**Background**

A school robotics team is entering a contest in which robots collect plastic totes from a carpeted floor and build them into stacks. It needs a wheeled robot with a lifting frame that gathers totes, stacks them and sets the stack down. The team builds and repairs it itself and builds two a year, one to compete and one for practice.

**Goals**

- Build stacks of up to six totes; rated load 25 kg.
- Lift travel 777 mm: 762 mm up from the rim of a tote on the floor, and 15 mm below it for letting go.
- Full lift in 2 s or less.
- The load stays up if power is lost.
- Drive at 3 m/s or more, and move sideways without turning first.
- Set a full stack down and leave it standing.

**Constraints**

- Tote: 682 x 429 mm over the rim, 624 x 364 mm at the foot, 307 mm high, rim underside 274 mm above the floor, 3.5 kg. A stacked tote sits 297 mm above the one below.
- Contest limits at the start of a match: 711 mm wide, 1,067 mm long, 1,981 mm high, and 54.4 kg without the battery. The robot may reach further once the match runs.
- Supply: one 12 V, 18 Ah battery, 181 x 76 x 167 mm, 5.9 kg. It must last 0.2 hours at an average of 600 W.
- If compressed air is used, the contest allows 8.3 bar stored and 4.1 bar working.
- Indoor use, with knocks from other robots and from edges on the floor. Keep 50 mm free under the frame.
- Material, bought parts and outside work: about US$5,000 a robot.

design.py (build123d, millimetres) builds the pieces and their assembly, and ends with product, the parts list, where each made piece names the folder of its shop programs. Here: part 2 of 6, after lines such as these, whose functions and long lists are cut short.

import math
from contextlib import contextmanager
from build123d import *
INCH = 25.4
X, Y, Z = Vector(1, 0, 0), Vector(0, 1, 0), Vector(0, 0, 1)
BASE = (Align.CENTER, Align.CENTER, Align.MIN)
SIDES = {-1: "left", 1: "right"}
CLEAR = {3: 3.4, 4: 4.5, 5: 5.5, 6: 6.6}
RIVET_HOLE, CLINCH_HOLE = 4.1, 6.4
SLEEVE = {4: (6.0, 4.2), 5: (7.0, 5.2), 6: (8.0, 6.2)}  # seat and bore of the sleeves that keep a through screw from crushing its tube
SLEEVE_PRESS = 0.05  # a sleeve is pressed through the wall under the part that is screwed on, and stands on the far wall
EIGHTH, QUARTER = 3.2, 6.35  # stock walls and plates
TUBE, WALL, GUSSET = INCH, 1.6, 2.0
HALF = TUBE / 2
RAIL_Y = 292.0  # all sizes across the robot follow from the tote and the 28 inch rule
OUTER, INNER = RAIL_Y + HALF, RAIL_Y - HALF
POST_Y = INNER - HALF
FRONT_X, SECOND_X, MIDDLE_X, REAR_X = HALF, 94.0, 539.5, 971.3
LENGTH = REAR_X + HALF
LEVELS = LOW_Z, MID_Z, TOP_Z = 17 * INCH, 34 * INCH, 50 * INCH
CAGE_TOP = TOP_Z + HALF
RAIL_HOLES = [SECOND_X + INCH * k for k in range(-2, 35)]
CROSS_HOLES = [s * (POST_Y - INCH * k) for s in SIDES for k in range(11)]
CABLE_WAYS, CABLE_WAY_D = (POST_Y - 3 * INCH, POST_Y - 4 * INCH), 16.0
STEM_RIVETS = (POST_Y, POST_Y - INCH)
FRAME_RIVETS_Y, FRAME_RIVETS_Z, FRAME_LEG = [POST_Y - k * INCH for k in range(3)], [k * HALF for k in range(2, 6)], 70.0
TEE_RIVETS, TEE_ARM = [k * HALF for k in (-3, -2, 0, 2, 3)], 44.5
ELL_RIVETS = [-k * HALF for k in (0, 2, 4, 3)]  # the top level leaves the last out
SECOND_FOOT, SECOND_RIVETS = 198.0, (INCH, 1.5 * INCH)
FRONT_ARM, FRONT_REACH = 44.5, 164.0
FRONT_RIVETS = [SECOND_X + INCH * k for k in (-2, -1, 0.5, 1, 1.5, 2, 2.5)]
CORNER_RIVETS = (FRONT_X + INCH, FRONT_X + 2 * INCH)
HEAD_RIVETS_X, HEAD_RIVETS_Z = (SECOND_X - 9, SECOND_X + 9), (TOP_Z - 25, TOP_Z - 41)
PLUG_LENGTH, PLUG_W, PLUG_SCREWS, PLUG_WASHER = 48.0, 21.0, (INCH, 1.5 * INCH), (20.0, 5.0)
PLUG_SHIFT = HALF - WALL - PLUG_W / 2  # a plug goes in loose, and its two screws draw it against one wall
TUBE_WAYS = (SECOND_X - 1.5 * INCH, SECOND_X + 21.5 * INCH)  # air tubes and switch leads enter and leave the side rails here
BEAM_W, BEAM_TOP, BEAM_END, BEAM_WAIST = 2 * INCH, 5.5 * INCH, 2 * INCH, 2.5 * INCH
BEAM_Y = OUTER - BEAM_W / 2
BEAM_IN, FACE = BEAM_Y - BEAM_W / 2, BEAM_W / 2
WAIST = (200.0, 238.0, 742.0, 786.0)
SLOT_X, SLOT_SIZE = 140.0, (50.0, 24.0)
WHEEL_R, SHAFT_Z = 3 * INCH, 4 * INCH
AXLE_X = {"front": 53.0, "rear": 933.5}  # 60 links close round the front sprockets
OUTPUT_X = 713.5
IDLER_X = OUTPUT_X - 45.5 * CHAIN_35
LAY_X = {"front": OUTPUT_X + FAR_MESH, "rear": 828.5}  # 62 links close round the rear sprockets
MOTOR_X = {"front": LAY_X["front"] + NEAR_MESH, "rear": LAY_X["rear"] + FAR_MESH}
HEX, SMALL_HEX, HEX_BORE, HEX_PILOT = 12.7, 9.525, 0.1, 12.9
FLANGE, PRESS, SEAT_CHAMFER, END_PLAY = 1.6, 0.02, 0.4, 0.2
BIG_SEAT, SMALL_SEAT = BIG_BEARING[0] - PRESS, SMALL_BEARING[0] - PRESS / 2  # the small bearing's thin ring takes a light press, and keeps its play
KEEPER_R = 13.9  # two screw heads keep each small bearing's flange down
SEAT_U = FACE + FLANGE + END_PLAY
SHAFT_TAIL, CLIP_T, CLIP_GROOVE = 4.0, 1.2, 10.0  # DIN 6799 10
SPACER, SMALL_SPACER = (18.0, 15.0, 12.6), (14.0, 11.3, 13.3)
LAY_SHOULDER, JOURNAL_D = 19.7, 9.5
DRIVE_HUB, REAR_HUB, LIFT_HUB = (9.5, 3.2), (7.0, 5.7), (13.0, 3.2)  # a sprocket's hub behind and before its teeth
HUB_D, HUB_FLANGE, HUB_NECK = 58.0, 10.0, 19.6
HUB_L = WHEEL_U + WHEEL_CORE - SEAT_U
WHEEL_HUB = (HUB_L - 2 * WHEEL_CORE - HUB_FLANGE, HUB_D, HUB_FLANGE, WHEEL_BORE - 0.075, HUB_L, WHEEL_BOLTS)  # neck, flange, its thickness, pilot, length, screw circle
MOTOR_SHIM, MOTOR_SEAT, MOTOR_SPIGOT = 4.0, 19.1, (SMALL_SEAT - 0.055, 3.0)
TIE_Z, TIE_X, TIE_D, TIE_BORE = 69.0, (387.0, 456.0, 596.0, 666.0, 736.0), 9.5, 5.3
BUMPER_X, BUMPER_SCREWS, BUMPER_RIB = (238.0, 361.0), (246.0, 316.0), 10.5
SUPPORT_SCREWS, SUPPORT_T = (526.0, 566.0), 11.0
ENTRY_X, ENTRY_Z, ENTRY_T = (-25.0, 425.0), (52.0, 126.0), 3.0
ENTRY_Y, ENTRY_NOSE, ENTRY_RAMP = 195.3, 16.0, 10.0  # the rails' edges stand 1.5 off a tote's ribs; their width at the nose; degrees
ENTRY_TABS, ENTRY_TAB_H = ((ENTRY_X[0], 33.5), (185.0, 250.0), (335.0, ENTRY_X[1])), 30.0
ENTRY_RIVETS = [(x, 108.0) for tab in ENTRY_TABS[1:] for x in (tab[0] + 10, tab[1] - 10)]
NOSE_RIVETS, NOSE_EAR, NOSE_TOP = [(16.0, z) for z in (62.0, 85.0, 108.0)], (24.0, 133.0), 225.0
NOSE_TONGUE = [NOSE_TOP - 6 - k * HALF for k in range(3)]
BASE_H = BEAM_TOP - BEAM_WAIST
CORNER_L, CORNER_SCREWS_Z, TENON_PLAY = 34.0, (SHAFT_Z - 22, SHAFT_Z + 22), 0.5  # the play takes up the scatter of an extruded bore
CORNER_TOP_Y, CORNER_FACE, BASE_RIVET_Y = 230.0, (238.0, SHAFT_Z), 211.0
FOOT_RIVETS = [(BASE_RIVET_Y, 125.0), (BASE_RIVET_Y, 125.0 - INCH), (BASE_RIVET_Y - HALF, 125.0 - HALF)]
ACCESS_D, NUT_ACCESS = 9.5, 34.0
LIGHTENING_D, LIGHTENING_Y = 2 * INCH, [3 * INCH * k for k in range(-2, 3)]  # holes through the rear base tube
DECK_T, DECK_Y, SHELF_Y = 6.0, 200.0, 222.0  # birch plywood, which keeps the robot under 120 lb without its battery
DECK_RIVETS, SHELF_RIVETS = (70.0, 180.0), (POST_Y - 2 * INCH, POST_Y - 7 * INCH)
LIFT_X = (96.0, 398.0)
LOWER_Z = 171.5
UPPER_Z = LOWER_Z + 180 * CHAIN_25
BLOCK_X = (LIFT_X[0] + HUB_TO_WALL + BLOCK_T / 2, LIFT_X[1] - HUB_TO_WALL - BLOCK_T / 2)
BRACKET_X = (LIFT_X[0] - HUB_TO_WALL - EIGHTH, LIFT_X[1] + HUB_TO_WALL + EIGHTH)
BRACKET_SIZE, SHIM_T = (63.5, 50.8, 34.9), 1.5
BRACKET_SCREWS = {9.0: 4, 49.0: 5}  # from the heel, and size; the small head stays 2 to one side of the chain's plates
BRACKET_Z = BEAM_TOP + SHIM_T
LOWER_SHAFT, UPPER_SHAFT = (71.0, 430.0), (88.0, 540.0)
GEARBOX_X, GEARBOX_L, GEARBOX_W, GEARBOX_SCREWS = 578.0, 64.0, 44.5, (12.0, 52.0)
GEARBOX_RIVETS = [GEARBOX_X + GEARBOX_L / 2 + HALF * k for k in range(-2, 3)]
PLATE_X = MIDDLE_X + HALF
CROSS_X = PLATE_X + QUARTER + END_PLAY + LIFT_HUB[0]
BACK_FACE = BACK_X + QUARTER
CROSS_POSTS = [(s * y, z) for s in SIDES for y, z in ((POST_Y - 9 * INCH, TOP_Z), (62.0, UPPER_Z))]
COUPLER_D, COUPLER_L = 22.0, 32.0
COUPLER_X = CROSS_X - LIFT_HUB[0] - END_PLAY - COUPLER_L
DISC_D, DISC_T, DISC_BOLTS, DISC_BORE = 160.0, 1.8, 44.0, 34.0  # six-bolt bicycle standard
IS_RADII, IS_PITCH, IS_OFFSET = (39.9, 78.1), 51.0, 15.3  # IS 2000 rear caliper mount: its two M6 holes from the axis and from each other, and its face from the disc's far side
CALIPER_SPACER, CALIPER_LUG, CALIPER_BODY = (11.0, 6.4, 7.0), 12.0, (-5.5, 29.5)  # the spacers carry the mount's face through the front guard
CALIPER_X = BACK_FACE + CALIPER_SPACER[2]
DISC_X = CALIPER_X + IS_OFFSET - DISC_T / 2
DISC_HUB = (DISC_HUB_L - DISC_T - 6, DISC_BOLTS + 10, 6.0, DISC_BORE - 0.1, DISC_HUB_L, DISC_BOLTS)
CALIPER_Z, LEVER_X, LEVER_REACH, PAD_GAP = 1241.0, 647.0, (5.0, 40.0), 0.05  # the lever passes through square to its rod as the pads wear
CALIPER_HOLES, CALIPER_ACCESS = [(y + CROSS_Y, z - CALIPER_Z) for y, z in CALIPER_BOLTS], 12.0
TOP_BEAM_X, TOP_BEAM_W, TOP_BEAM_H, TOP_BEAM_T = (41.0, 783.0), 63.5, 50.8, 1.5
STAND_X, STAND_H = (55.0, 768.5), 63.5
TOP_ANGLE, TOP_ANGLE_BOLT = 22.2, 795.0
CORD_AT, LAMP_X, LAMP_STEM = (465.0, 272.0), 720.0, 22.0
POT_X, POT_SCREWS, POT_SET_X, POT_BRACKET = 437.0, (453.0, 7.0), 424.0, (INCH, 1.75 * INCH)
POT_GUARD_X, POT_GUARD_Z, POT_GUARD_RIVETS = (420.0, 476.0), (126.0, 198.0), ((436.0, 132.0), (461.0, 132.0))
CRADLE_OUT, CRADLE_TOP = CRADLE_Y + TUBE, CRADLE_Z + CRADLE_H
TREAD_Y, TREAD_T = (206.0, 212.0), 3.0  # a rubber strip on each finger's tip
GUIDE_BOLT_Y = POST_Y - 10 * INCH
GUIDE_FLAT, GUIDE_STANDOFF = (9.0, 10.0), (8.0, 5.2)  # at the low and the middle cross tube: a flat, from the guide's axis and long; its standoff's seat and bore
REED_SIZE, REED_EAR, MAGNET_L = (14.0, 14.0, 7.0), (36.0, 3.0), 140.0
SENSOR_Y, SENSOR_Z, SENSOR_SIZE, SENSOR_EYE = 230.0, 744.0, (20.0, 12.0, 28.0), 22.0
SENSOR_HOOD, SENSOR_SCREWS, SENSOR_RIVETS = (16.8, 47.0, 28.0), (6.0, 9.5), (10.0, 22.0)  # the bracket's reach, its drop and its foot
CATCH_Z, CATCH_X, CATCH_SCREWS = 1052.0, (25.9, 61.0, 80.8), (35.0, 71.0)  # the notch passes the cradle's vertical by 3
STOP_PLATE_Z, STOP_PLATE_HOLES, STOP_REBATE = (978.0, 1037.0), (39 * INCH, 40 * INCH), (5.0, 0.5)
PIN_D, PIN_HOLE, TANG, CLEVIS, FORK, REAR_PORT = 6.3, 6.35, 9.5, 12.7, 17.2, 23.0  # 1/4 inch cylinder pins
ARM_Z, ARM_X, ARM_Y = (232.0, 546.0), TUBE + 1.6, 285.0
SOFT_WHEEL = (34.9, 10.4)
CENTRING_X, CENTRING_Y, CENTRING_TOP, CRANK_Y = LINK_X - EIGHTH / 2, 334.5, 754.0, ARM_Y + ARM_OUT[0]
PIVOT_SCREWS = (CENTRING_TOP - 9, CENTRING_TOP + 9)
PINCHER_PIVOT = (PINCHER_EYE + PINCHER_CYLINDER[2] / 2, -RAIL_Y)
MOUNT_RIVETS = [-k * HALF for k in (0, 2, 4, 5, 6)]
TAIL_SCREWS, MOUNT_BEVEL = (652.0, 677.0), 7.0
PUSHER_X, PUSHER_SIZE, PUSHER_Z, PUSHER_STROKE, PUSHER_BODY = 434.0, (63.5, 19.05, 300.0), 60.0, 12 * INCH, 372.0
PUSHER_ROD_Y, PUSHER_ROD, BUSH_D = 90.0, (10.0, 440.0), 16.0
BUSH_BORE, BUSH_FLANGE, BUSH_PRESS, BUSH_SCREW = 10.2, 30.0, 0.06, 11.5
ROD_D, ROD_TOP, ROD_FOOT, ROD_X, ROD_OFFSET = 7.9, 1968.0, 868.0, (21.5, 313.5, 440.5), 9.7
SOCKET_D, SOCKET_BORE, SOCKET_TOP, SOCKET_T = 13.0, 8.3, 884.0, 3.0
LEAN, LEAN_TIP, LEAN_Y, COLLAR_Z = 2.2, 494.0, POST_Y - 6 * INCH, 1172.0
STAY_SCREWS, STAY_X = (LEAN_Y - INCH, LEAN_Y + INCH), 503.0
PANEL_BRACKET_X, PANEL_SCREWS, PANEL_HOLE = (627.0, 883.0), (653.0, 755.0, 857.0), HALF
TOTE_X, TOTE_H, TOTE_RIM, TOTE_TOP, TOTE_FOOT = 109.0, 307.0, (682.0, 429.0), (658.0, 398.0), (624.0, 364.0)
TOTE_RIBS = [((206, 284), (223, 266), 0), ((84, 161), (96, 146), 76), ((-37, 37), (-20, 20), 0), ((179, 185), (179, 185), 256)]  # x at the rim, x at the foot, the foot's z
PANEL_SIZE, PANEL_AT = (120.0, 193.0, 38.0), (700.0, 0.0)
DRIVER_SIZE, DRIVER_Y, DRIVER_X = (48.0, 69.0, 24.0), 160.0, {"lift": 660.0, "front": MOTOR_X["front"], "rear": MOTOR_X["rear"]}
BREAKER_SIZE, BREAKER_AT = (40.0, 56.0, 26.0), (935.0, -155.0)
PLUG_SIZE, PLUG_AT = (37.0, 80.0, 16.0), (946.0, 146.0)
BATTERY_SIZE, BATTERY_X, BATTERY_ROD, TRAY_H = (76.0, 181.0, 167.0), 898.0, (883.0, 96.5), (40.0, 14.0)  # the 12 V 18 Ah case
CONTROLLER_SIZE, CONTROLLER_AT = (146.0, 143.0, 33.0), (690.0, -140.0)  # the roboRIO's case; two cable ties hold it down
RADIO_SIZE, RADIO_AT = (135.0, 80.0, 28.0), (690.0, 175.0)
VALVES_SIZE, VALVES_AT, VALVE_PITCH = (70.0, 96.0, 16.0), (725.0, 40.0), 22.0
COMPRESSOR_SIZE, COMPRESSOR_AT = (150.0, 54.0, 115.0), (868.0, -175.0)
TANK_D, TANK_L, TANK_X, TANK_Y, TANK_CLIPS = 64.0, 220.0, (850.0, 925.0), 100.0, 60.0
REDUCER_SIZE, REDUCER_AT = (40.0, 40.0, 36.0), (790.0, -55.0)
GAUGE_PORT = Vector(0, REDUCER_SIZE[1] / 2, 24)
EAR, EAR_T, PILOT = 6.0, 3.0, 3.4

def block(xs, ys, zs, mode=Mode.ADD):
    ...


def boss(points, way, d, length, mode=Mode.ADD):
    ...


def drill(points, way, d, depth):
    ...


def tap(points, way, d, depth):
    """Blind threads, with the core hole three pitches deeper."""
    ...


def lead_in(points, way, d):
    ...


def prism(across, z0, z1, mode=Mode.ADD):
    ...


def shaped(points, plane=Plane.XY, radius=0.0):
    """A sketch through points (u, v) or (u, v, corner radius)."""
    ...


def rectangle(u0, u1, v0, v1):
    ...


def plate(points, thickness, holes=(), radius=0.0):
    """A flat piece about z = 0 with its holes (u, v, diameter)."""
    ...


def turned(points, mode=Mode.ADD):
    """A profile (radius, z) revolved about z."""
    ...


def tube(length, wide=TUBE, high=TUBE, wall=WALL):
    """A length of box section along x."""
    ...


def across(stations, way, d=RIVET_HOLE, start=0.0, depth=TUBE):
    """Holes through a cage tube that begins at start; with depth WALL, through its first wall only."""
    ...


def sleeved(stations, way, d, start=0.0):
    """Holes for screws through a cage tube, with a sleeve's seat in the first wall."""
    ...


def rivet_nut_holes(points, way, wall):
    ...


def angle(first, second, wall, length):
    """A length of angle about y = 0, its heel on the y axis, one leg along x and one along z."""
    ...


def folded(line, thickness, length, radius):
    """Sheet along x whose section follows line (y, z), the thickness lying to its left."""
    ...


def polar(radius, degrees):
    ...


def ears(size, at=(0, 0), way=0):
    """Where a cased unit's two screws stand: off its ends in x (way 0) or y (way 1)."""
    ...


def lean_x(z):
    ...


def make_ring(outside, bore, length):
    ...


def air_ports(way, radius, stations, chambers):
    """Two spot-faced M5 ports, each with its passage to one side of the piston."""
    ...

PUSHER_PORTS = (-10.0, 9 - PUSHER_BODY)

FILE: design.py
def make_pusher_cylinder():
    """Nose-mounted; the shoulder lies on z = 0."""
    with BuildPart() as barrel:
        back = 22 - PUSHER_BODY
        turned([(0, -PUSHER_BODY), (11.15, -PUSHER_BODY), (11.15, back - 4), (10.4, back - 3), (10.4, -23), (11.15, -22), (11.15, 0), (8, 0), (8, 14), (3.22, 14), (3.22, back + 12 + PUSHER_STROKE), (9.5, back + 12 + PUSHER_STROKE), (9.5, back), (0, back)])
        air_ports(X, 11.15, PUSHER_PORTS, (back + 12 + PUSHER_STROKE, back))
    return barrel.part


def make_pusher_piston():
    with BuildPart() as piston:
        back, end = 22 - PUSHER_BODY, PLATE_X - PUSHER_X - EIGHTH
        turned([(0, back), (9.46, back), (9.46, back + 12), (3.18, back + 12), (3.18, end - 24), (6, end - 24), (6, end), (3, end), (3, end - 13), (0, end - 13)])
    return piston.part


def make_elbow():
    """M5 push-in elbow with its flow control; the tube leaves along x."""
    with BuildPart() as elbow:
        turned([(0, -4), (2.5, -4), (2.5, 0), (4.2, 0), (4.2, 10), (0, 10)])
        boss([(0, 0, 6)], X, 7.4, 12)
        drill([(0, 0, -4)], Z, 2.6, 11.5)
        drill([(0, 0, 6)], X, 2.4, 12)
    return elbow.part


def make_breather():
    with BuildPart() as breather:
        boss([(0, 0, -4)], Z, 5, 4)
        prism(7, 0, 4)
        boss([(0, 0, 4)], Z, 6, 3)
        drill([(0, 0, -4)], Z, 2.6, 9)
    return breather.part


def make_pivot_bracket():
    """The cylinder's notched foot with its two lugs; the pin runs along x."""
    with BuildPart() as bracket:
        half, high = CENTRING_X - 0.5, CENTRING_Y - OUTER
        block((-half, half), (-14, 14), (0, 2.5))
        for s in SIDES:
            extrude(shaped([(-12, 2.5), (12, 2.5), (7, high + 7, 6), (-7, high + 7, 6)], Plane.YZ.offset(s * (TANG / 2 + 0.15))), s * (FORK - TANG - 0.3) / 2)
            for z in PIVOT_SCREWS:
                spot = (s * (CENTRING_X - FRONT_X), z - CENTRING_TOP, 0)
                drill([spot], Z, CLEAR[4], 2.5)
                block((spot[0] - 1.8, spot[0] + 1.8), (spot[1], 2 * spot[1]), (0, 2.5), Mode.SUBTRACT)
        drill([(-FORK, 0, high)], X, PIN_HOLE, 2 * FORK)
    return bracket.part


def make_soft_wheel():
    with BuildPart() as wheel:
        r, wide = SOFT_WHEEL[0] / 2, SOFT_WHEEL[1]
        turned([(3.2, 0), (r, 0, 1.5), (r, wide, 1.5), (11, wide), (11, wide - 2), (6, wide - 2), (6, wide), (3.2, wide)])
    return wheel.part


def make_brake_disc():
    with BuildPart() as disc:
        Cylinder(DISC_D / 2, DISC_T)
        drill([(0, 0, -1)], Z, DISC_BORE, 2)
        drill([(*polar(DISC_BOLTS / 2, 60 * k), -1) for k in range(6)], Z, 5.3, 2)
        drill([(*polar(71, 15 * k), -1) for k in range(24)], Z, 6, 2)
        with BuildSketch() as windows:
            with PolarLocations(0, 6):
                add(shaped([polar(32, 12), polar(62, 22), polar(63, 47), polar(62, 72), polar(32, 52)], radius=3))
        extrude(windows.sketch, 1, both=True, mode=Mode.SUBTRACT)
    return disc.part


def make_caliper():
    """Mechanical disc caliper with its pads, on its IS adapter; x as in the robot, from the mounting face, about the lever's axis."""
    with BuildPart() as caliper:
        (start, end), (near, far) = CALIPER_BODY, CALIPER_HOLES
        extrude(shaped([(-32, -26, 4), (32, -26, 4), (32, -6, 4), (16, 15, 6), (-16, 15, 6), (-32, -6, 4)], Plane.YZ.offset(start)), end - start)
        fillet(caliper.faces().filter_by(Axis.X).edges(), 3)
        with BuildSketch(Plane.YZ) as adapter:
            for a, b in ((near, far), (near, (0, 5)), (far, (-25, -10))):
                SlotCenterPoint(((a[0] + b[0]) / 2, (a[1] + b[1]) / 2), b, 13)
        extrude(adapter.sketch, CALIPER_LUG)
        drill([(IS_OFFSET - DISC_T - PAD_GAP, 0, UPPER_Z - CALIPER_Z)], X, DISC_D + 4, DISC_T + 2 * PAD_GAP)
        drill([(0, *p) for p in CALIPER_HOLES], X, 6, CALIPER_LUG)
        drill([(end, 0, 0)], -X, 12.08, 12)
    return caliper.part


def make_caliper_lever():
    with BuildPart() as lever:
        start, end, reach = CALIPER_BODY[1] - 11.9, LEVER_X - CALIPER_X, LEVER_REACH
        boss([(start, 0, 0)], X, 12, end - start)
        with BuildSketch(Plane.YZ.offset(end)):
            SlotCenterPoint((reach[0] / 2, reach[1] / 2), reach, 12.6)
        extrude(amount=3.1, both=True)
        drill([(end - 4, *reach)], X, PIN_HOLE, 8)
    return lever.part


def make_guide_rod(length):
    """Pultruded rod with a domed tip at each end."""
    with BuildPart() as rod:
        turned([(0, 0), (ROD_D / 2, 0, 3), (ROD_D / 2, length, 3), (0, length)])
    return rod.part


def make_cord_collar():
    with BuildPart() as collar:
        Cylinder(7.5, 22)
        block((-17, -5), (-2.5, 2.5), (-4, 6))
        drill([(0, 0, -11)], Z, ROD_D, 22)
        drill([(-12.5, -3, 1)], Y, 4, 6)
    return collar.part


def make_buffer(d, length, thread, stud):
    with BuildPart() as buffer:
        turned([(0, -stud), (thread / 2, -stud), (thread / 2, 0), (d / 2, 0), (d / 2, length, 1), (0, length)])
    return buffer.part


def make_tread(length):
    with BuildPart() as strip:
        Box(length, TREAD_Y[1] - TREAD_Y[0], TREAD_T, align=BASE)
    return strip.part


def make_tote():
    """The field's hinged-lid tote, shut."""
    with BuildPart() as tote:
        for inset, mode in ((0, Mode.ADD), (3, Mode.SUBTRACT)):
            with BuildSketch(Plane.XY.offset(inset)) as foot:
                RectangleRounded(*(v - 2 * inset for v in TOTE_FOOT), 14)
            with BuildSketch(Plane.XY.offset(CRADLE_TOP)) as mouth:
                RectangleRounded(*(v - 2 * inset for v in TOTE_TOP), 14)
            loft([foot.sketch, mouth.sketch], ruled=True, mode=mode)
        with BuildSketch(mode=Mode.PRIVATE) as foot_seam:
            Rectangle(*TOTE_RIM)
            RectangleRounded(*(v - 1.5 for v in TOTE_FOOT), 14, mode=Mode.SUBTRACT)
        extrude(foot_seam.sketch, 5, mode=Mode.SUBTRACT)
        wall = lambda z: (TOTE_FOOT[1] + (TOTE_TOP[1] - TOTE_FOOT[1]) * z / CRADLE_TOP) / 2
        for top, low, z in TOTE_RIBS:
            for end in SIDES if top[0] > 0 else (1,):
                for s in SIDES:
                    loft([shaped([(end * xs[0], s * (wall(h) - 1)), (end * xs[1], s * (wall(h) - 1)), (end * (xs[1] - 2), s * (wall(h) + 4)), (end * (xs[0] + 2), s * (wall(h) + 4))][::end * s], Plane.XY.offset(h))
                          for xs, h in ((low, z), (top, CRADLE_TOP))], ruled=True)
        with BuildSketch(Plane.XY.offset(CRADLE_TOP)):
            RectangleRounded(*TOTE_RIM, 16)
        extrude(amount=TOTE_H - CRADLE_TOP)
        fillet(tote.edges().group_by(Axis.Z)[-1], 4)
        with BuildSketch(Plane.XY.offset(TOTE_H)):
            RectangleRounded(TOTE_FOOT[0] + 12, TOTE_FOOT[1] + 12, 18)
        extrude(amount=-10, mode=Mode.SUBTRACT)
        block((3 - TOTE_TOP[0] / 2, TOTE_TOP[0] / 2 - 3), (14 - TOTE_TOP[1] / 2, TOTE_TOP[1] / 2 - 14), (CRADLE_TOP, TOTE_H - 13), Mode.SUBTRACT)
        seam = [(-300 + 60 * k + dx, 22 * (-1) ** k) for k in range(10) for dx in (8, 52)]
        extrude(shaped([(x - 1, y) for x, y in seam] + [(x - 1, y + 5) for x, y in seam[::-1]], Plane.XY.offset(TOTE_H - 10)), -1.5, mode=Mode.SUBTRACT)
        for end in SIDES:
            block((end * (TOTE_TOP[0] / 2 - 4), end * TOTE_RIM[0] / 2), (-80, 80), (225, CRADLE_TOP))
            block((end * TOTE_TOP[0] / 2, end * (TOTE_RIM[0] / 2 - 3)), (-77, 77), (225, CRADLE_TOP - 3), Mode.SUBTRACT)
    return tote.part


# ---------------------------------------------------------------- Bought electrics and air supply


def cased(size, way=0, radius=4):
    """A unit's case on z = 0, with its two ears."""
    extrude(shaped(rectangle(-size[0] / 2, size[0] / 2, -size[1] / 2, size[1] / 2), radius=radius), size[2])
    with BuildSketch() as strap:
        SlotCenterToCenter(size[way] + 2 * EAR, 11, rotation=90 * way)
    extrude(strap.sketch, EAR_T)
    drill([(*p, 0) for p in ears(size, way=way)], Z, CLEAR[4], EAR_T)


def sockets(spots, z, size):
    with Locations(*[(*p, z) for p in spots]):
        Box(*size, align=BASE)


CHANNELS, CHANNEL_Y, SMALL_CHANNELS, PANEL_STUD = {"lift": -36.0, "front": 0.0, "rear": 36.0}, 86.0, [(-50.0, y) for y in (-24, -8, 8, 24)], (48.0, 14.0)
DRIVER_POLE, DRIVER_SIGNAL, DRIVER_END = 6.0, -18.0, 27.0
BREAKER_STUD, PLUG_STUD, BATTERY_POLE = (-8.0, 17.0), (8.0, 28.0), (22.0, 75.0)
HEADERS, HEADER_Y, CONTROLLER_PLUGS = range(-45, 46, 9), 62.0, [(-64.0, y) for y in (-20, 0, 20)]
MODULE_PLUGS = {s: [(s * 20.0, y) for y in (-18, -6, 6, 18)] for s in SIDES}
RADIO_PLUGS = [(-40.0, -28.0), (-20.0, -28.0)]
VALVE_ROWS, VALVE_COIL, VALVE_PORT, VALVE_INLET = {name: VALVE_PITCH * (k - 1.5) for k, name in enumerate(("pincher", "pusher", "centring", "brake"))}, (32.0, 20.0), (9.0, 34.0), (-20.0, 8.0)
SOCKET_H = 5.0


def make_power_panel():
    with BuildPart() as panel:
        top = PANEL_SIZE[2]
        cased(PANEL_SIZE, radius=10)
        sockets([(x, s * CHANNEL_Y) for x in CHANNELS.values() for s in SIDES], top, (24, 12, SOCKET_H))
        sockets([(x, s * 58) for x in CHANNELS.values() for s in SIDES], top, (9, 29, 22))
        sockets([(x, y) for x in (-24, -8, 8, 24) for y in (-20, 20)], top, (5, 19, 12))
        sockets(SMALL_CHANNELS, top, (10, 12, SOCKET_H))
        boss([(PANEL_STUD[0], s * PANEL_STUD[1], top) for s in SIDES], Z, 14, SOCKET_H)
    return panel.part


def make_motor_controller():
    with BuildPart() as controller:
        top = DRIVER_SIZE[2]
        cased(DRIVER_SIZE)
        sockets([(x, 0) for x in range(-20, 21, 5)], top, (2, 34, 6))
        sockets([(pole * DRIVER_POLE, s * DRIVER_END) for pole in SIDES for s in SIDES], top, (9, 9, SOCKET_H))
        sockets([(DRIVER_SIGNAL, s * DRIVER_END) for s in SIDES], top, (5, 8, SOCKET_H))
    return controller.part


def make_main_breaker():
    with BuildPart() as breaker:
        cased(BREAKER_SIZE, 1)
        boss([(BREAKER_STUD[0], s * BREAKER_STUD[1], BREAKER_SIZE[2]) for s in SIDES], Z, 13, SOCKET_H)
        boss([(11, 0, BREAKER_SIZE[2])], Z, 11, 8)
    return breaker.part


def make_battery_plug():
    """Both halves of the two-pole connector, mated, on their bracket."""
    with BuildPart() as plug:
        cased(PLUG_SIZE, 1, 2)
        block((-20, 20), (-0.5, 0.5), (PLUG_SIZE[2] - 2, PLUG_SIZE[2]), Mode.SUBTRACT)
        boss([(pole * PLUG_STUD[0], s * PLUG_STUD[1], PLUG_SIZE[2]) for pole in SIDES for s in SIDES], Z, 13, SOCKET_H)
    return plug.part


def make_battery():
    with BuildPart() as battery:
        x, y, high = BATTERY_SIZE[0] / 2, BATTERY_SIZE[1] / 2, BATTERY_SIZE[2]
        extrude(shaped(rectangle(1 - x, x - 1, 1 - y, y - 1), radius=3), high - 18)
        extrude(shaped(rectangle(-x, x, -y, y), Plane.XY.offset(high - 18), 4), 18)
        sockets([(BATTERY_POLE[0], s * BATTERY_POLE[1]) for s in SIDES], high, (12, 12, SOCKET_H))
    return battery.part


def make_robot_controller():
    with BuildPart() as controller:
        x, y, top = CONTROLLER_SIZE
        extrude(shaped(rectangle(-x / 2, x / 2, -y / 2, y / 2), radius=8), top)
        sockets([(x, s * HEADER_Y) for x in HEADERS for s in SIDES], top, (4, 9, SOCKET_H))
        sockets(CONTROLLER_PLUGS, top, (12, 15, SOCKET_H))
        sockets([(10, 20)], top, (48, 10, 4))
    return controller.part


def make_module(size):
    with BuildPart() as module:
        cased(size, 1)
        sockets(MODULE_PLUGS[-1] + MODULE_PLUGS[1], size[2], (9, 10, SOCKET_H))
    return module.part


def make_radio():
    with BuildPart() as radio:
        cased(RADIO_SIZE, radius=16)
        sockets(RADIO_PLUGS, RADIO_SIZE[2], (14, 12, SOCKET_H))
        drill([(x, y, RADIO_SIZE[2]) for x in range(0, 50, 10) for y in (-10, 0, 10)], -Z, 4, 2)
    return radio.part


def make_valves():
    """Four solenoid valves on their manifold; the brake's has one coil and a return spring."""
    with BuildPart() as valves:
        top, rows = VALVES_SIZE[2], VALVE_ROWS.values()
        cased(VALVES_SIZE, 1, 2)
        sockets([(0, y) for y in rows], top, (46, 15, 24))
        sockets([(s * VALVE_COIL[0], y) for y in rows for s in SIDES][:-1], top, (18, 12, VALVE_COIL[1]))
        boss([(s * VALVE_PORT[0], y, top + 24) for y in rows for s in SIDES], Z, 11, VALVE_PORT[1] - 24)
        boss([(VALVE_INLET[0], -VALVES_SIZE[1] / 2, VALVE_INLET[1])], -Y, 11, 10)
    return valves.part


def make_compressor():
    with BuildPart() as compressor:
        x, y, high = COMPRESSOR_SIZE
        cased((x, y, 8))
        boss([(-x / 2, 0, 34)], X, y, x - 45)
        block((x / 2 - 48, x / 2), (-y / 2, y / 2), (8, 62))
        boss([(x / 2 - 24, 0, 62)], Z, 32, high - 62)
        boss([(x / 2 - 24, 0, z) for z in range(68, 104, 7)], Z, 44, 3)
        boss([(x / 2 - 24, 0, high - 7)], Y, 11, 26)
        sockets([(12 - x / 2, 0)], 58, (12, 16, 8))
    return compressor.part


def make_air_tank():
    with BuildPart() as tank:
        r, half = TANK_D / 2, TANK_L / 2
        turned([(0, -half - 10), (6, -half - 10), (6, -half), (r, -half, 22), (r, half, 22), (6, half), (6, half + 10), (0, half + 10)])
        turned([(0, 4 - half), (r - 4, 4 - half, 18), (r - 4, half - 4, 18), (0, half - 4)], Mode.SUBTRACT)
    return tank.part


TANK_RISE = TANK_D / 2 + 9


def make_tank_clip():
    with BuildPart() as clip:
        boss([(0, -8, TANK_RISE)], Y, TANK_D + 5, 16)
        block((-12, 12), (-8, 8), (0, 14))
        drill([(0, -8, TANK_RISE)], Y, TANK_D, 16)
        block((-40, 40), (-8, 8), (TANK_RISE + 10, 90), Mode.SUBTRACT)
        drill([(0, 0, 0)], Z, CLEAR[4], 12)
        drill([(0, 0, EAR_T)], Z, 9, 12)
    return clip.part


def make_pressure_regulator():
    with BuildPart() as regulator:
        cased(REDUCER_SIZE, 1)
        turned([(0, 36), (15, 36), (15, 52), (13, 52), (13, 74, 3), (0, 74)])
        boss([(-30, 0, 14)], X, 11, 60)
        tap([GAUGE_PORT], -Y, 10, 8)
    return regulator.part


def make_port_unit(kind):
    """What screws into the air manifold, M10 x 1, with sealant on its thread."""
    with BuildPart() as unit:
        boss([(0, 0, -7)], Z, 10, 7)
        prism(14, 0, 12 if kind == "fitting" else 9)
        drill([(0, 0, -7)], Z, 4.5, 19 if kind == "fitting" else 12)
        if kind == "gauge":
            boss([(0, -10, 28)], Y, 40, 20)
            drill([(0, -10, 28)], Y, 35, 2)
        elif kind == "switch":
            turned([(0, 9), (12, 9), (12, 40, 2), (0, 40)])
        elif kind == "valve":
            boss([(0, 0, 9)], Z, 16, 26)
            boss([(0, 0, 22)], -Y, 8, 14)
            block((-4, 4), (-17, -14), (8, 44))
    return unit.part


def make_cable_grommet():
    with BuildPart() as grommet:
        r, bore = CABLE_WAY_D / 2, 6.8
        turned([(bore, -WALL - 1.2), (r - 0.4, -WALL - 1.2), (r + 0.6, -WALL), (r, -WALL), (r, 0), (r + 1.2, 0), (r + 1.2, 1.2), (bore, 1.2)])
    return grommet.part


def make_signal_lamp():
    with BuildPart() as lamp:
        turned([(0, -11), (LAMP_STEM / 2, -11), (LAMP_STEM / 2, 0), (18, 0), (18, 4), (22, 4), (22, 8), (21, 8), (21, 22), (22, 22), (22, 25), (21, 25), (21, 31), (22, 31), (22, 35), (15, 45), (15, 48), (0, 48)])
    return lamp.part


def make_potentiometer():
    with BuildPart() as pot:
        turned([(0, -20), (11, -20, 1), (11, 0), (5, 0), (5, 9), (3.2, 9), (3.2, -6), (0, -6)])
        sockets([(12, 0)], -18, (4, 5, 14))
    return pot.part


def make_reed_switch():
    """Its two holes are an inch apart."""
    with BuildPart() as switch:
        sockets([(0, 0)], 0, REED_SIZE)
        sockets([(0, 0)], 0, (REED_EAR[0], REED_SIZE[1], REED_EAR[1]))
        drill([(s * HALF, 0, 0) for s in SIDES], Z, CLEAR[4], REED_EAR[1])
    return switch.part


def make_switch_magnet():
    with BuildPart() as magnet:
        sockets([(0, 0)], 0, (MAGNET_L, *REED_SIZE[1:]))
        drill([(s * HALF, 0, 0) for s in SIDES], Z, CLEAR[4], REED_EAR[1])
        drill([(s * HALF, 0, REED_EAR[1]) for s in SIDES], Z, 10, REED_SIZE[2])
    return magnet.part


def make_cradle_sensor():
    """Hangs under its bracket, in whose frame it is drawn, and looks along y."""
    with BuildPart() as sensor:
        wide, deep, high = SENSOR_SIZE
        extrude(shaped([(1, 0), (1 + deep, 0), (1 + deep, -high, 3), (1, -high, 3)], Plane.YZ), wide / 2, both=True)
        drill([(0, 1 + deep, -SENSOR_EYE)], -Y, 5, 0.5)
        drill([(s * SENSOR_SCREWS[0], SENSOR_SCREWS[1], 0) for s in SIDES], -Z, 3, 7)
    return sensor.part


# ---------------------------------------------------------------- Drive base


def make_main_beam_right():
    """A channel, open below; y is u, x and z as in the robot."""
    with BuildPart() as beam:
        roof = BEAM_TOP - EIGHTH
        extrude(shaped([(-FACE, BEAM_END), (EIGHTH - FACE, BEAM_END), (EIGHTH - FACE, roof), (FACE - EIGHTH, roof), (FACE - EIGHTH, BEAM_END), (FACE, BEAM_END), (FACE, BEAM_TOP), (-FACE, BEAM_TOP)], Plane.YZ), LENGTH)
        waist = [(WAIST[0], BEAM_END - 5), (WAIST[3], BEAM_END - 5), (WAIST[3], BEAM_END), (WAIST[2], BEAM_WAIST, 12), (WAIST[1], BEAM_WAIST, 12), (WAIST[0], BEAM_END)]
        extrude(shaped(waist, Plane.XZ), BEAM_W, both=True, mode=Mode.SUBTRACT)
        with BuildSketch(Plane.XZ):
            with Locations((SLOT_X, SHAFT_Z)):
                SlotOverall(*SLOT_SIZE)
        extrude(amount=BEAM_W, both=True, mode=Mode.SUBTRACT)
        both = lambda spots, d: drill([(x, FACE, z) for x, z in spots], -Y, d, BEAM_W)
        outer = lambda spots, d: drill([(x, FACE, z) for x, z in spots], -Y, d, EIGHTH)
        inner = lambda spots, d: drill([(x, -FACE, z) for x, z in spots], Y, d, EIGHTH)
        for d, seats in ((BIG_SEAT, [(x, WHEEL_R) for x in AXLE_X.values()] + [(IDLER_X, SHAFT_Z), (OUTPUT_X, SHAFT_Z)]), (SMALL_SEAT, [(x, SHAFT_Z) for x in LAY_X.values()])):
            both(seats, d)
            for s in SIDES:
                lead_in([(x, s * FACE, z) for x, z in seats], -Y * s, d)
        both([(x, TIE_Z) for x in TIE_X + BUMPER_SCREWS], CLEAR[5])
        reached = [(x, SHAFT_Z + s * INCH) for x in MOTOR_X.values() for s in SIDES] + [(x, z) for x in (MIDDLE_X, REAR_X) for z in CORNER_SCREWS_Z]
        outer(reached, ACCESS_D)
        inner(reached + [(SUPPORT_SCREWS[1], TIE_Z)], CLEAR[5])
        inner([(x, SHAFT_Z) for x in MOTOR_X.values()], SMALL_SEAT)
        lead_in([(x, -FACE, SHAFT_Z) for x in MOTOR_X.values()], Y, SMALL_SEAT)
        both(NOSE_RIVETS, RIVET_HOLE)
        inner(ENTRY_RIVETS, RIVET_HOLE)
        outer([(SUPPORT_SCREWS[0], TIE_Z)], CLEAR[5])
        both([(x, SHAFT_Z + s * KEEPER_R) for x in LAY_X.values() for s in SIDES], 3)
        outer(POT_GUARD_RIVETS, RIVET_HOLE)
        line = RAIL_Y - BEAM_Y
        bolted = [x + way * k * INCH for x, way in ((MIDDLE_X, 1), (REAR_X, -1)) for k in range(3)]
        drill([(x, line, BEAM_TOP) for x in bolted], -Z, CLEAR[5], EIGHTH)
        for k, d in BRACKET_SCREWS.items():
            drill([(x + way * k, line, BEAM_TOP) for x, way in zip(BRACKET_X, (1, -1))], -Z, CLEAR[d], EIGHTH)
        drill([(POT_SCREWS[0], line + s * POT_SCREWS[1] - 1, BEAM_TOP) for s in SIDES], -Z, 3, EIGHTH)
        drill([(FRONT_X, line - PLUG_SHIFT, BEAM_TOP)], -Z, CLEAR[6], EIGHTH)
    return beam.part


def make_main_beam_left():
    with BuildPart() as beam:
        add(mirror(make_main_beam_right(), Plane.XZ, mode=Mode.PRIVATE))
    return beam.part


def base_tube():
    """x runs across the robot, y forward."""
    tube(2 * BEAM_IN, TUBE, BASE_H, EIGHTH)
    for s in SIDES:
        drill([(BEAM_IN + s * CORNER_TOP_Y, 0, BASE_H / 2)], -Z, CLEAR[5], BASE_H)
        drill([(BEAM_IN + s * BASE_RIVET_Y, 0, BASE_H / 2)], -Z, RIVET_HOLE, BASE_H)
        drill([(BEAM_IN + s * y, 0, BASE_H / 2) for y in DECK_RIVETS], -Z, RIVET_HOLE, EIGHTH)
        drill([(BEAM_IN + s * CORNER_FACE[0], -HALF, 0)], Y, CLEAR[5], TUBE)
        drill([(BEAM_IN + s * y, -HALF, z - SHAFT_Z) for y, z in FOOT_RIVETS], Y, RIVET_HOLE, TUBE)


def make_rear_base_tube():
    with BuildPart() as member:
        base_tube()
        drill([(BEAM_IN + y, HALF, 0) for y in LIGHTENING_Y], -Y, LIGHTENING_D, TUBE)
    return member.part

def make_middle_base_tube():
    with BuildPart() as member:
        base_tube()
        rivet_nut_holes([(BEAM_IN + s * GUIDE_BOLT_Y, 0, BASE_H / 2) for s in SIDES], -Z, EIGHTH)
        drill([(BEAM_IN + s * PUSHER_ROD_Y, HALF, 0) for s in SIDES], -Y, BUSH_D, TUBE)
        drill([(BEAM_IN + s * PUSHER_ROD_Y, HALF, BUSH_SCREW) for s in SIDES], -Y, 3, EIGHTH)
        drill([(BEAM_IN, HALF, 0)], -Y, 16.25, TUBE)
        drill([(BEAM_IN, HALF, 0)], -Y, NUT_ACCESS, EIGHTH)
    return member.part


def make_corner_block():
    """Fills the end of a base tube; x runs inward from that end, y upward."""
    with BuildPart() as corner:
        high, thick = BASE_H - 2 * EIGHTH - TENON_PLAY, TUBE - 2 * EIGHTH - TENON_PLAY
        plate([(0, -high / 2, 0), (CORNER_L, -high / 2, 3), (CORNER_L, high / 2, 3), (0, high / 2, 0)], thick, [(BEAM_IN - CORNER_FACE[0], 0, 5)])
        tap([(0, z - SHAFT_Z, 0) for z in CORNER_SCREWS_Z], X, 5, 10)
        for s in SIDES:
            tap([(BEAM_IN - CORNER_TOP_Y, s * high / 2, 0)], -Y * s, 5, 12)
    return corner.part


def make_beam_support():
    """Like the beam's spacers it sets the width of the open channel, whose legs spring to it."""
    with BuildPart() as support:
        half = FACE - EIGHTH
        plate(rectangle(-1.5 * INCH, 1.5 * INCH, -half, half), SUPPORT_T, [(k * INCH, 0, 4) for k in (-1, 0, 1)], 2)
        for x, s in zip(SUPPORT_SCREWS, (1, -1)):
            tap([(x - MIDDLE_X, s * half, 0)], -Y * s, 5, 10)
    return support.part


def make_beam_spacer():
    return make_ring(TIE_D, TIE_BORE, BEAM_W - 2 * EIGHTH)


def make_chain_bumper():
    with BuildPart() as bumper:
        length, half = BUMPER_X[1] - BUMPER_X[0], FACE - EIGHTH
        block((0, length), (-FACE, FACE), (-QUARTER, 0))
        for s in SIDES:
            block((0, length), (s * BUMPER_RIB, s * half), (0, 10.5))
            drill([(x - BUMPER_X[0], s * half, TIE_Z - BEAM_WAIST) for x in BUMPER_SCREWS], -Y * s, 5, half - BUMPER_RIB)
    return bumper.part


def entry_line(s):
    return [(-s * (BEAM_IN - ENTRY_Y), 0), (0, 0), (0, ENTRY_Z[0] - ENTRY_Z[1])][::-s]


def entry_guide(s):
    """A rail on three tabs: its ramp steers a tote in, and its straight keeps it square. About the top of its nose, on the beam's face."""
    (start, end), deep, high = ENTRY_X, BEAM_IN - ENTRY_Y, ENTRY_Z[1] - ENTRY_Z[0]
    length, ramp = end - start, (deep - ENTRY_NOSE) / math.tan(math.radians(ENTRY_RAMP))
    folded(entry_line(s), ENTRY_T, length, ENTRY_T)
    plan = [(0, s), (length, s), (length, -s * deep, 6), (ramp, -s * deep, 200), (0, -s * ENTRY_NOSE, 4)]
    extrude(shaped(plan), -high, mode=Mode.INTERSECT)
    for tab, following in zip(ENTRY_TABS, ENTRY_TABS[1:]):
        block((tab[1] - start, following[0] - start), (0, -s * (2 * ENTRY_T + 1)), (-high, 0), Mode.SUBTRACT)
    block((ENTRY_TABS[1][0] - start, length), (0, -s * ENTRY_T), (-high, -ENTRY_TAB_H), Mode.SUBTRACT)
    drill([(x - start, 0, z - ENTRY_Z[1]) for x, z in NOSE_RIVETS + ENTRY_RIVETS], -Y * s, RIVET_HOLE, ENTRY_T)


def make_entry_guide_left():
    with BuildPart() as guide:
        entry_guide(-1)
    return guide.part


def make_entry_guide_right():
    with BuildPart() as guide:
        entry_guide(1)
    return guide.part


NOSE_LINE = [(EIGHTH - FACE, NOSE_EAR[0]), (EIGHTH - FACE, -ENTRY_T), (FACE - EIGHTH, -ENTRY_T), (FACE - EIGHTH, NOSE_EAR[0])]


def nose_gusset(s):
    """Shuts the front of a main beam and ties it to the upright against twisting; x runs up, z rearward."""
    foot, web = ENTRY_Z[0], FACE - EIGHTH - 2 * ENTRY_T
    folded(NOSE_LINE, ENTRY_T, NOSE_EAR[1] - foot, ENTRY_T)
    tongue = [(NOSE_EAR[1], -web), (BEAM_TOP, -web), (NOSE_TONGUE[-1] - 15, 0), (NOSE_TOP, 0, 3), (NOSE_TOP, TUBE, 3), (BEAM_TOP + 10, TUBE), (BEAM_TOP, web), (NOSE_EAR[1], web)]
    extrude(shaped([(z - foot, -s * u, *r) for z, u, *r in tongue]), -ENTRY_T)
    drill([(z - foot, -s * HALF, 0) for z in NOSE_TONGUE], -Z, RIVET_HOLE, ENTRY_T)
    drill([(z - foot, -FACE, x) for x, z in NOSE_RIVETS], Y, RIVET_HOLE, BEAM_W)


def make_nose_gusset_left():
    with BuildPart() as sheet:
        nose_gusset(-1)
    return sheet.part


def make_nose_gusset_right():
    with BuildPart() as sheet:
        nose_gusset(1)
    return sheet.part


def make_motor_shim():
    """Takes the motor's pilot, and its spigot centres both in the beam."""
    with BuildPart() as shim:
        plate(rectangle(-18, 18, -33, 33), MOTOR_SHIM, [(0, s * INCH, CLEAR[5]) for s in SIDES], 8)
        boss([(0, 0, MOTOR_SHIM / 2)], Z, *MOTOR_SPIGOT)
        drill([(0, 0, -MOTOR_SHIM / 2)], Z, MOTOR_SEAT, MOTOR_SHIM + MOTOR_SPIGOT[1])
        lead_in([(0, 0, -MOTOR_SHIM / 2)], Z, MOTOR_SEAT)
    return shim.part


def grooves(clips, start=0.0):
    """Where the grooves for clips begin and end, along a shaft that begins at start."""
    return [(x - start - 0.02, x - start + CLIP_T + 0.03) for x in clips]


def hexagon_shaft(length, clips, tapped=False):
    """Half-inch hexagon bar along z, grooved at each of clips, chamfered at both ends."""
    prism(HEX, 0, length)
    for span in grooves(clips):
        turned(rectangle(CLIP_GROOVE / 2, HEX, *span), Mode.SUBTRACT)
    for z, way in ((0, 1), (length, -1)):
        turned([(6.2, z), (8, z), (8, z + 1.8 * way)], Mode.SUBTRACT)
    if tapped:
        tap([(0, 0, length)], -Z, 6, 13)


def make_axle():
    with BuildPart() as shaft:
        hexagon_shaft(SHAFT_TAIL + 2 * SEAT_U + HUB_L, [SHAFT_TAIL - CLIP_T], True)
    return shaft.part


def make_sprocket_shaft():
    """The output shaft and the idler shaft."""
    with BuildPart() as shaft:
        hexagon_shaft(SHAFT_TAIL + 2 * SEAT_U + sum(DRIVE_HUB), [SHAFT_TAIL - CLIP_T], True)
    return shaft.part


def make_intermediate_shaft():
    with BuildPart() as shaft:
        prism(SMALL_HEX, -LAY_SHOULDER, LAY_SHOULDER)
        end, r = FACE + FLANGE, JOURNAL_D / 2
        turned([(0, -end), (r - 0.5, -end), (r, 0.5 - end), (r, end - 0.5), (r - 0.5, end), (0, end)])
    return shaft.part


def make_shaft_spacer():
    return make_ring(*SPACER)


def make_small_spacer():
    return make_ring(*SMALL_SPACER)


def hub(neck, flange_d, flange_t, pilot_d, length, circle):
    top, r = neck + flange_t, pilot_d / 2
    turned([(0, 0), (HUB_NECK / 2, 0), (HUB_NECK / 2, neck), (flange_d / 2, neck), (flange_d / 2, top), (r, top), (r, length - 0.5), (r - 0.5, length), (0, length)])
    prism(HEX + HEX_BORE, 0, length, Mode.SUBTRACT)
    drill([(0, 0, 0)], Z, HEX_PILOT, length)
    drill([(*polar(circle / 2, 60 * k), top) for k in range(6)], -Z, 5, flange_t)


def make_wheel_hub():
    with BuildPart() as part:
        hub(*WHEEL_HUB)
    return part.part


# ---------------------------------------------------------------- Cage; a tube runs along x, and its y looks outward


def pattern(start, end, first):
    return [z for k in range(50) if start + 6 < (z := first + k * INCH) < end - 6]


def make_front_upright():
    with BuildPart() as upright:
        tube(CAGE_TOP - BEAM_TOP)
        screws = [*STOP_PLATE_HOLES, TOP_Z, *PIVOT_SCREWS]
        across([z for z in pattern(BEAM_TOP, CAGE_TOP, 6 * INCH) if min(abs(z - s) for s in screws) > 6], Y, start=BEAM_TOP)
        across([z + s * SECOND_RIVETS[1] for z in LEVELS[:2] for s in SIDES], -Y, start=BEAM_TOP, depth=WALL)
        across(PLUG_SCREWS, Y, CLEAR[4], depth=WALL)
        sleeved(screws, -Y, 4, BEAM_TOP)
        across(NOSE_TONGUE, Z, start=BEAM_TOP)
        across([CATCH_Z], Z, PIN_HOLE, BEAM_TOP)
        drill([(z - BEAM_TOP, ARM_Y - RAIL_Y, -HALF) for z in ARM_Z], Z, PIN_HOLE, TUBE)
    return upright.part


def pressed_sleeve(seat, bore, length):
    with BuildPart() as part:
        r = (seat + SLEEVE_PRESS) / 2
        turned([(bore / 2, 0), (r - 0.3, 0), (r, 0.3), (r, length), (bore / 2, length)])
    return part.part


def sleeve(d, wall):
    return pressed_sleeve(*SLEEVE[d], TUBE - wall)


def make_crush_sleeve_m4():
    return sleeve(4, WALL)


def make_crush_sleeve_m5():
    return sleeve(5, WALL)


def make_crush_sleeve_m6():
    return sleeve(6, WALL)


def make_post_plug():
    with BuildPart() as plug:
        plate(rectangle(0, PLUG_LENGTH, -PLUG_W / 2, PLUG_W / 2), PLUG_W, [(x, 0, 4) for x in PLUG_SCREWS])
        tap([(0, 0, 0)], X, 6, 16)
    return plug.part


def make_plug_washer():
    """Under the head of a hanging upright's screw, on the rail and its sleeve."""
    with BuildPart() as washer:
        side, thick = PLUG_WASHER
        plate(rectangle(-side / 2, side / 2, -side / 2, side / 2), thick, [(0, 0, CLEAR[6])], 2)
    return washer.part


def second_tube(start, end):
    tube(end - start)
    across([z for level in LEVELS[:2] for s in SIDES for k in SECOND_RIVETS if start < (z := level + s * k) < end], -Y, start=start, depth=WALL)


def make_lower_guide_upright():
    with BuildPart() as upright:
        tube(LOW_Z - HALF - SECOND_FOOT)
        across([LOW_Z - HALF - k for k in PLUG_SCREWS], -Y, CLEAR[4], SECOND_FOOT, WALL)
    return upright.part


def make_middle_guide_upright():
    with BuildPart() as upright:
        second_tube(LOW_Z + HALF, MID_Z - HALF)
    return upright.part


def make_upper_guide_upright():
    with BuildPart() as upright:
        start = MID_Z + HALF
        second_tube(start, TOP_Z - HALF)
        across(STOP_PLATE_HOLES, -Y, start=start, depth=WALL)
        across(HEAD_RIVETS_Z, Y, start=start, depth=WALL)
        across([CATCH_Z], Z, PIN_HOLE, start)
    return upright.part


POST_SPANS = [(BEAM_TOP + GUSSET, LOW_Z - HALF - GUSSET), (LOW_Z + HALF + GUSSET, MID_Z - HALF - GUSSET), (MID_Z + HALF + GUSSET, TOP_Z - HALF - GUSSET)]


def post(bay):
    (start, end), below = POST_SPANS[bay], (BEAM_TOP, *LEVELS)[bay]
    tube(end - start)
    across(pattern(start, end, 6.5 * INCH), Y, start=start)
    across([below + k for k in FRAME_RIVETS_Z] + [LEVELS[bay] - k for k in FRAME_RIVETS_Z], Z, start=start)


def make_lower_post():
    with BuildPart() as part:
        post(0)
    return part.part


def make_middle_post():
    with BuildPart() as part:
        post(1)
        across([SENSOR_Z + k for k in SENSOR_RIVETS], Z, start=POST_SPANS[1][0])
    return part.part


def make_upper_post():
    with BuildPart() as part:
        post(2)
    return part.part


def make_side_rail():
    with BuildPart() as rail:
        tube(LENGTH - TUBE)
        across(RAIL_HOLES, Y, start=TUBE)
        across(FRONT_RIVETS[2::2], -Y, start=TUBE, depth=WALL)
        across(TUBE_WAYS, Y, CABLE_WAY_D, TUBE, WALL)
        across([MIDDLE_X + k for k in TEE_RIVETS] + [REAR_X + k for k in ELL_RIVETS] + list(PANEL_SCREWS[::2]), Z, start=TUBE)
        for d, depth in ((CLEAR[6], TUBE), (SLEEVE[6][0], WALL)):
            drill([(SECOND_X - TUBE, PLUG_SHIFT, HALF)], -Z, d, depth)
    return rail.part


def block_rivets(end):
    return [BLOCK_X[end] + (1 - 2 * end) * k * HALF for k in (1, 3)]


def top_rail(up):
    tube(LENGTH - TUBE)
    across([CORNER_RIVETS[1], *block_rivets(0), *block_rivets(1), *GEARBOX_RIVETS[::2]], Y, start=TUBE)
    sleeved(CORNER_RIVETS[:1], -Y, 4, TUBE)
    across(HEAD_RIVETS_X, Y, start=TUBE, depth=WALL)
    across([MIDDLE_X + k for k in MOUNT_RIVETS] + [REAR_X + k for k in ELL_RIVETS[:-1]], Z, start=TUBE)
    sleeved([*STAND_X, TOP_ANGLE_BOLT], -up, 5, TUBE)


def make_top_rail_left():
    with BuildPart() as rail:
        top_rail(-Z)
        sleeved(TAIL_SCREWS, -Z, 5, TUBE)
        across(PINCHER_PIVOT[:1], Z, PIN_HOLE, TUBE)
    return rail.part


def make_top_rail_right():
    with BuildPart() as rail:
        top_rail(Z)
    return rail.part


def cross_holes_but(*others):
    return [y for y in CROSS_HOLES if min(abs(abs(y) - other) for other in others) > 1]


def make_cross_tube():
    """In the middle frame it steadies the V-guide, and on the middle level it takes the feet of the leaning rods."""
    with BuildPart() as member:
        tube(2 * INNER)
        across(CROSS_HOLES, Y, start=-INNER)
        across([0], -Y, CLEAR[5], -INNER)
        across([0], -Y, GUIDE_STANDOFF[0], -INNER, WALL)
        across(cross_holes_but(*CABLE_WAYS, LEAN_Y), Z, start=-INNER)
        across([s * y for s in SIDES for y in CABLE_WAYS], Z, CABLE_WAY_D, -INNER)
        drill([(INNER + s * LEAN_Y, MIDDLE_X - lean_x(MID_Z + HALF), HALF) for s in SIDES], -Z, SOCKET_BORE, WALL)
    return member.part


def make_top_cross_tube():
    """Carries the leaning rods, the cross-over and the head of the V-guide."""
    with BuildPart() as member:
        tube(2 * INNER)
        both, housing = lambda *ys: [s * y for s in SIDES for y in ys], CROSS_POSTS[-2][0]
        across(cross_holes_but(*STAY_SCREWS, housing, GUIDE_BOLT_Y), Y, start=-INNER)
        across(both(*STEM_RIVETS), Z, start=-INNER)
        sleeved(both(*STAY_SCREWS), -Y, 4, -INNER)
        sleeved(both(housing), Y, 4, -INNER)
        sleeved(both(GUIDE_BOLT_Y), Z, 5, -INNER)
    return member.part


def gusset(points, rivets, screws=(), radius=1.5):
    with BuildPart() as sheet:
        plate(points, GUSSET, [(*p, RIVET_HOLE) for p in rivets] + list(screws), radius)
    return sheet.part


CORNER_HOLES = [(0, -k * INCH) for k in (1, 2)] + [(CORNER_RIVETS[1] - FRONT_X, 0)]
FRONT_HOLES = [(0, 0)] + [(0, s * z) for s in SIDES for z in SECOND_RIVETS] + [(x - FRONT_X, 0) for x in FRONT_RIVETS] + [(SECOND_X - FRONT_X, s * z) for s in (1, -1) for z in SECOND_RIVETS]
HEAD_HOLES = [(x - SECOND_X, 0) for x in HEAD_RIVETS_X] + [(0, z - TOP_Z) for z in HEAD_RIVETS_Z]
TEE_HOLES = [(k, 0) for k in TEE_RIVETS] + [(0, y - RAIL_Y) for y in STEM_RIVETS]
MOUNT_HOLES = [(k, 0) for k in MOUNT_RIVETS] + [(0, y - RAIL_Y) for y in STEM_RIVETS]
ELL_HOLES = [(0, y - RAIL_Y) for y in STEM_RIVETS] + [(k, 0) for k in ELL_RIVETS]
TOP_FRAME_HOLES = [(y - POST_Y, 0) for y in FRAME_RIVETS_Y] + [(0, -z) for z in FRAME_RIVETS_Z]
FRAME_HOLES = TOP_FRAME_HOLES + [(0, z) for z in FRAME_RIVETS_Z]
FOOT_HOLES = [(0, z) for z in FRAME_RIVETS_Z]
STEM = 2.5 * INCH


def make_corner_gusset():
    reach = 2.25 * INCH
    spare = [(k * HALF, 0) for k in (1, 3)] + [(0, -k * HALF) for k in (1, 3)]
    return gusset([(-HALF, HALF), (-HALF, -reach), (HALF, -reach), (HALF, -HALF), (reach, -HALF), (reach, HALF)], CORNER_HOLES + spare, [(x - FRONT_X, 0, CLEAR[4]) for x in (FRONT_X, CORNER_RIVETS[0])])


def make_front_gusset():
    """Ties the front upright, a rail and the guide upright."""
    second, reach = SECOND_X - FRONT_X, FRONT_REACH - FRONT_X
    upper = [(-HALF, FRONT_ARM), (HALF, FRONT_ARM), (HALF, HALF, 4), (second - HALF, HALF, 4), (second - HALF, FRONT_ARM), (second + HALF, FRONT_ARM), (second + HALF, HALF, 4), (reach, HALF)]
    spare = [(0, s * HALF) for s in SIDES] + [(x - FRONT_X, 0) for x in (FRONT_X + 1.25 * HALF, SECOND_X - 1.5 * INCH)]
    return gusset(upper + [(p[0], -p[1], *p[2:]) for p in upper[::-1]], FRONT_HOLES[:-1] + spare, [(*FRONT_HOLES[-1], CLEAR[4])])


def make_head_gusset():
    return gusset([(-17, 10), (17, 10), (17, -HALF), (10, -49), (-10, -49), (-17, -HALF)], HEAD_HOLES, radius=3)


def make_tee_gusset():
    return gusset([(-TEE_ARM, HALF), (-TEE_ARM, -HALF), (-HALF, -HALF, 0), (-HALF, -STEM), (HALF, -STEM), (HALF, -HALF, 0), (TEE_ARM, -HALF), (TEE_ARM, HALF)], TEE_HOLES)


def make_ell_gusset():
    return gusset([(-STEM, HALF), (-STEM, -HALF), (-HALF, -HALF, 0), (-HALF, -STEM), (HALF, -STEM), (HALF, HALF)], ELL_HOLES)


def make_frame_gusset():
    return gusset([(HALF, -FRAME_LEG), (HALF, FRAME_LEG), (-HALF, FRAME_LEG), (-HALF, HALF, 12), (-STEM, HALF), (-STEM, -HALF), (-HALF, -HALF, 12), (-HALF, -FRAME_LEG)], FRAME_HOLES)


def make_top_frame_gusset():
    return gusset([(HALF, -FRAME_LEG), (HALF, HALF), (-STEM, HALF), (-STEM, -HALF), (-HALF, -HALF, 12), (-HALF, -FRAME_LEG)], TOP_FRAME_HOLES)


def make_foot_gusset():
    outline = [(HALF, 2.5), (HALF, FRAME_LEG), (-HALF, FRAME_LEG), (-HALF, 40), (-54, -2), (-76, -2), (-76, -50), (-HALF - 1, -50), (-HALF - 1, 2.5)]
    return gusset(outline, FOOT_HOLES + [(y - POST_Y, z - BEAM_TOP) for y, z in FOOT_RIVETS], [(CORNER_FACE[0] - POST_Y, CORNER_FACE[1] - BEAM_TOP, CLEAR[5])])


def make_base_gusset():
    stem = DECK_Y + 1 - RAIL_Y
    return gusset([(-HALF, HALF), (-HALF, stem), (HALF, stem), (HALF, -52), (STEM, -17), (STEM, HALF)], [(0, BASE_RIVET_Y - RAIL_Y)], [(k * INCH, 0, CLEAR[5]) for k in range(3)] + [(0, CORNER_TOP_Y - RAIL_Y, CLEAR[5])])


def make_under_gusset():
    stem = DECK_Y + 1 - BEAM_Y
    outline = [(-3 * HALF, HALF), (-3 * HALF, -HALF), (-HALF, -38), (-HALF, stem), (HALF, stem), (HALF, -38), (3 * HALF, -HALF), (3 * HALF, HALF)]
    return gusset(outline, [(0, BASE_RIVET_Y - BEAM_Y)], [(k * INCH, 0, CLEAR[4]) for k in (-1, 0, 1)] + [(0, CORNER_TOP_Y - BEAM_Y, CLEAR[5])])


def make_top_angle():
    with BuildPart() as part:
        angle(TOP_ANGLE, TOP_ANGLE, WALL, 2 * OUTER)
        drill([(TOP_ANGLE_BOLT - TOP_BEAM_X[1] - 0.5, s * RAIL_Y, 0) for s in SIDES], Z, CLEAR[5], WALL)
    return part.part


# ---------------------------------------------------------------- Lift


def make_lower_lift_shaft():
    with BuildPart() as shaft:
        start, end = LOWER_SHAFT
        hexagon_shaft(end - start, [x - start for x in LOWER_CLIPS])
        drill([(0, 0, end - start)], -Z, 6.4, 14)
        drill([(0, HEX / 2, POT_SET_X - start)], -Y, 3, HEX / 2)
    return shaft.part


def make_upper_lift_shaft():
    with BuildPart() as shaft:
        hexagon_shaft(UPPER_SHAFT[1] - UPPER_SHAFT[0], [x - UPPER_SHAFT[0] for x in UPPER_CLIPS])
    return shaft.part


NOSE = LIFT_HUB[1] + END_PLAY
LOWER_CLIPS = (LIFT_X[0] + NOSE, LIFT_X[1] - NOSE - CLIP_T)
UPPER_CLIPS = (LIFT_X[0] - NOSE - CLIP_T, LIFT_X[1] + NOSE, COUPLER_X - END_PLAY - CLIP_T)
CROSS_CLIPS = (PLATE_X - FLANGE - END_PLAY - CLIP_T, BACK_FACE + FLANGE + END_PLAY)
CROSS_START = CROSS_CLIPS[0] + CLIP_T - SHAFT_TAIL


def make_cross_shaft():
    with BuildPart() as shaft:
        hexagon_shaft(CROSS_CLIPS[1] + SHAFT_TAIL - CROSS_START, [x - CROSS_START for x in CROSS_CLIPS])
    return shaft.part


def make_brake_shaft():
    with BuildPart() as shaft:
        hexagon_shaft(DISC_X + DISC_T / 2 - CROSS_START, [CROSS_CLIPS[0] - CROSS_START], True)
    return shaft.part


def make_coupler():
    with BuildPart() as coupler:
        r = COUPLER_D / 2
        turned([(0, 0), (r - 0.5, 0), (r, 0.5), (r, COUPLER_L - 0.5), (r - 0.5, COUPLER_L), (0, COUPLER_L)])
        prism(HEX + HEX_BORE, 0, COUPLER_L, Mode.SUBTRACT)
        drill([(0, 0, 0)], Z, HEX_PILOT, COUPLER_L)
    return coupler.part


def make_gearbox_spacer():
    """Keeps a cross sprocket in line and its chain off the gearbox"""
    return make_ring(*SPACER[:2], GEARBOX_X - CROSS_X - NOSE)


def make_disc_hub():
    with BuildPart() as part:
        hub(*DISC_HUB)
    return part.part


def make_shaft_bracket():
    with BuildPart() as bracket:
        foot, high, wide = BRACKET_SIZE
        angle(foot, high, EIGHTH, wide)
        drill([(0, 0, LOWER_Z - BRACKET_Z)], X, BIG_SEAT, EIGHTH)
        lead_in([(EIGHTH, 0, LOWER_Z - BRACKET_Z)], -X, BIG_SEAT)
        for x, d in BRACKET_SCREWS.items():
            drill([(x, 0, 0)], Z, CLEAR[d], EIGHTH)
    return bracket.part
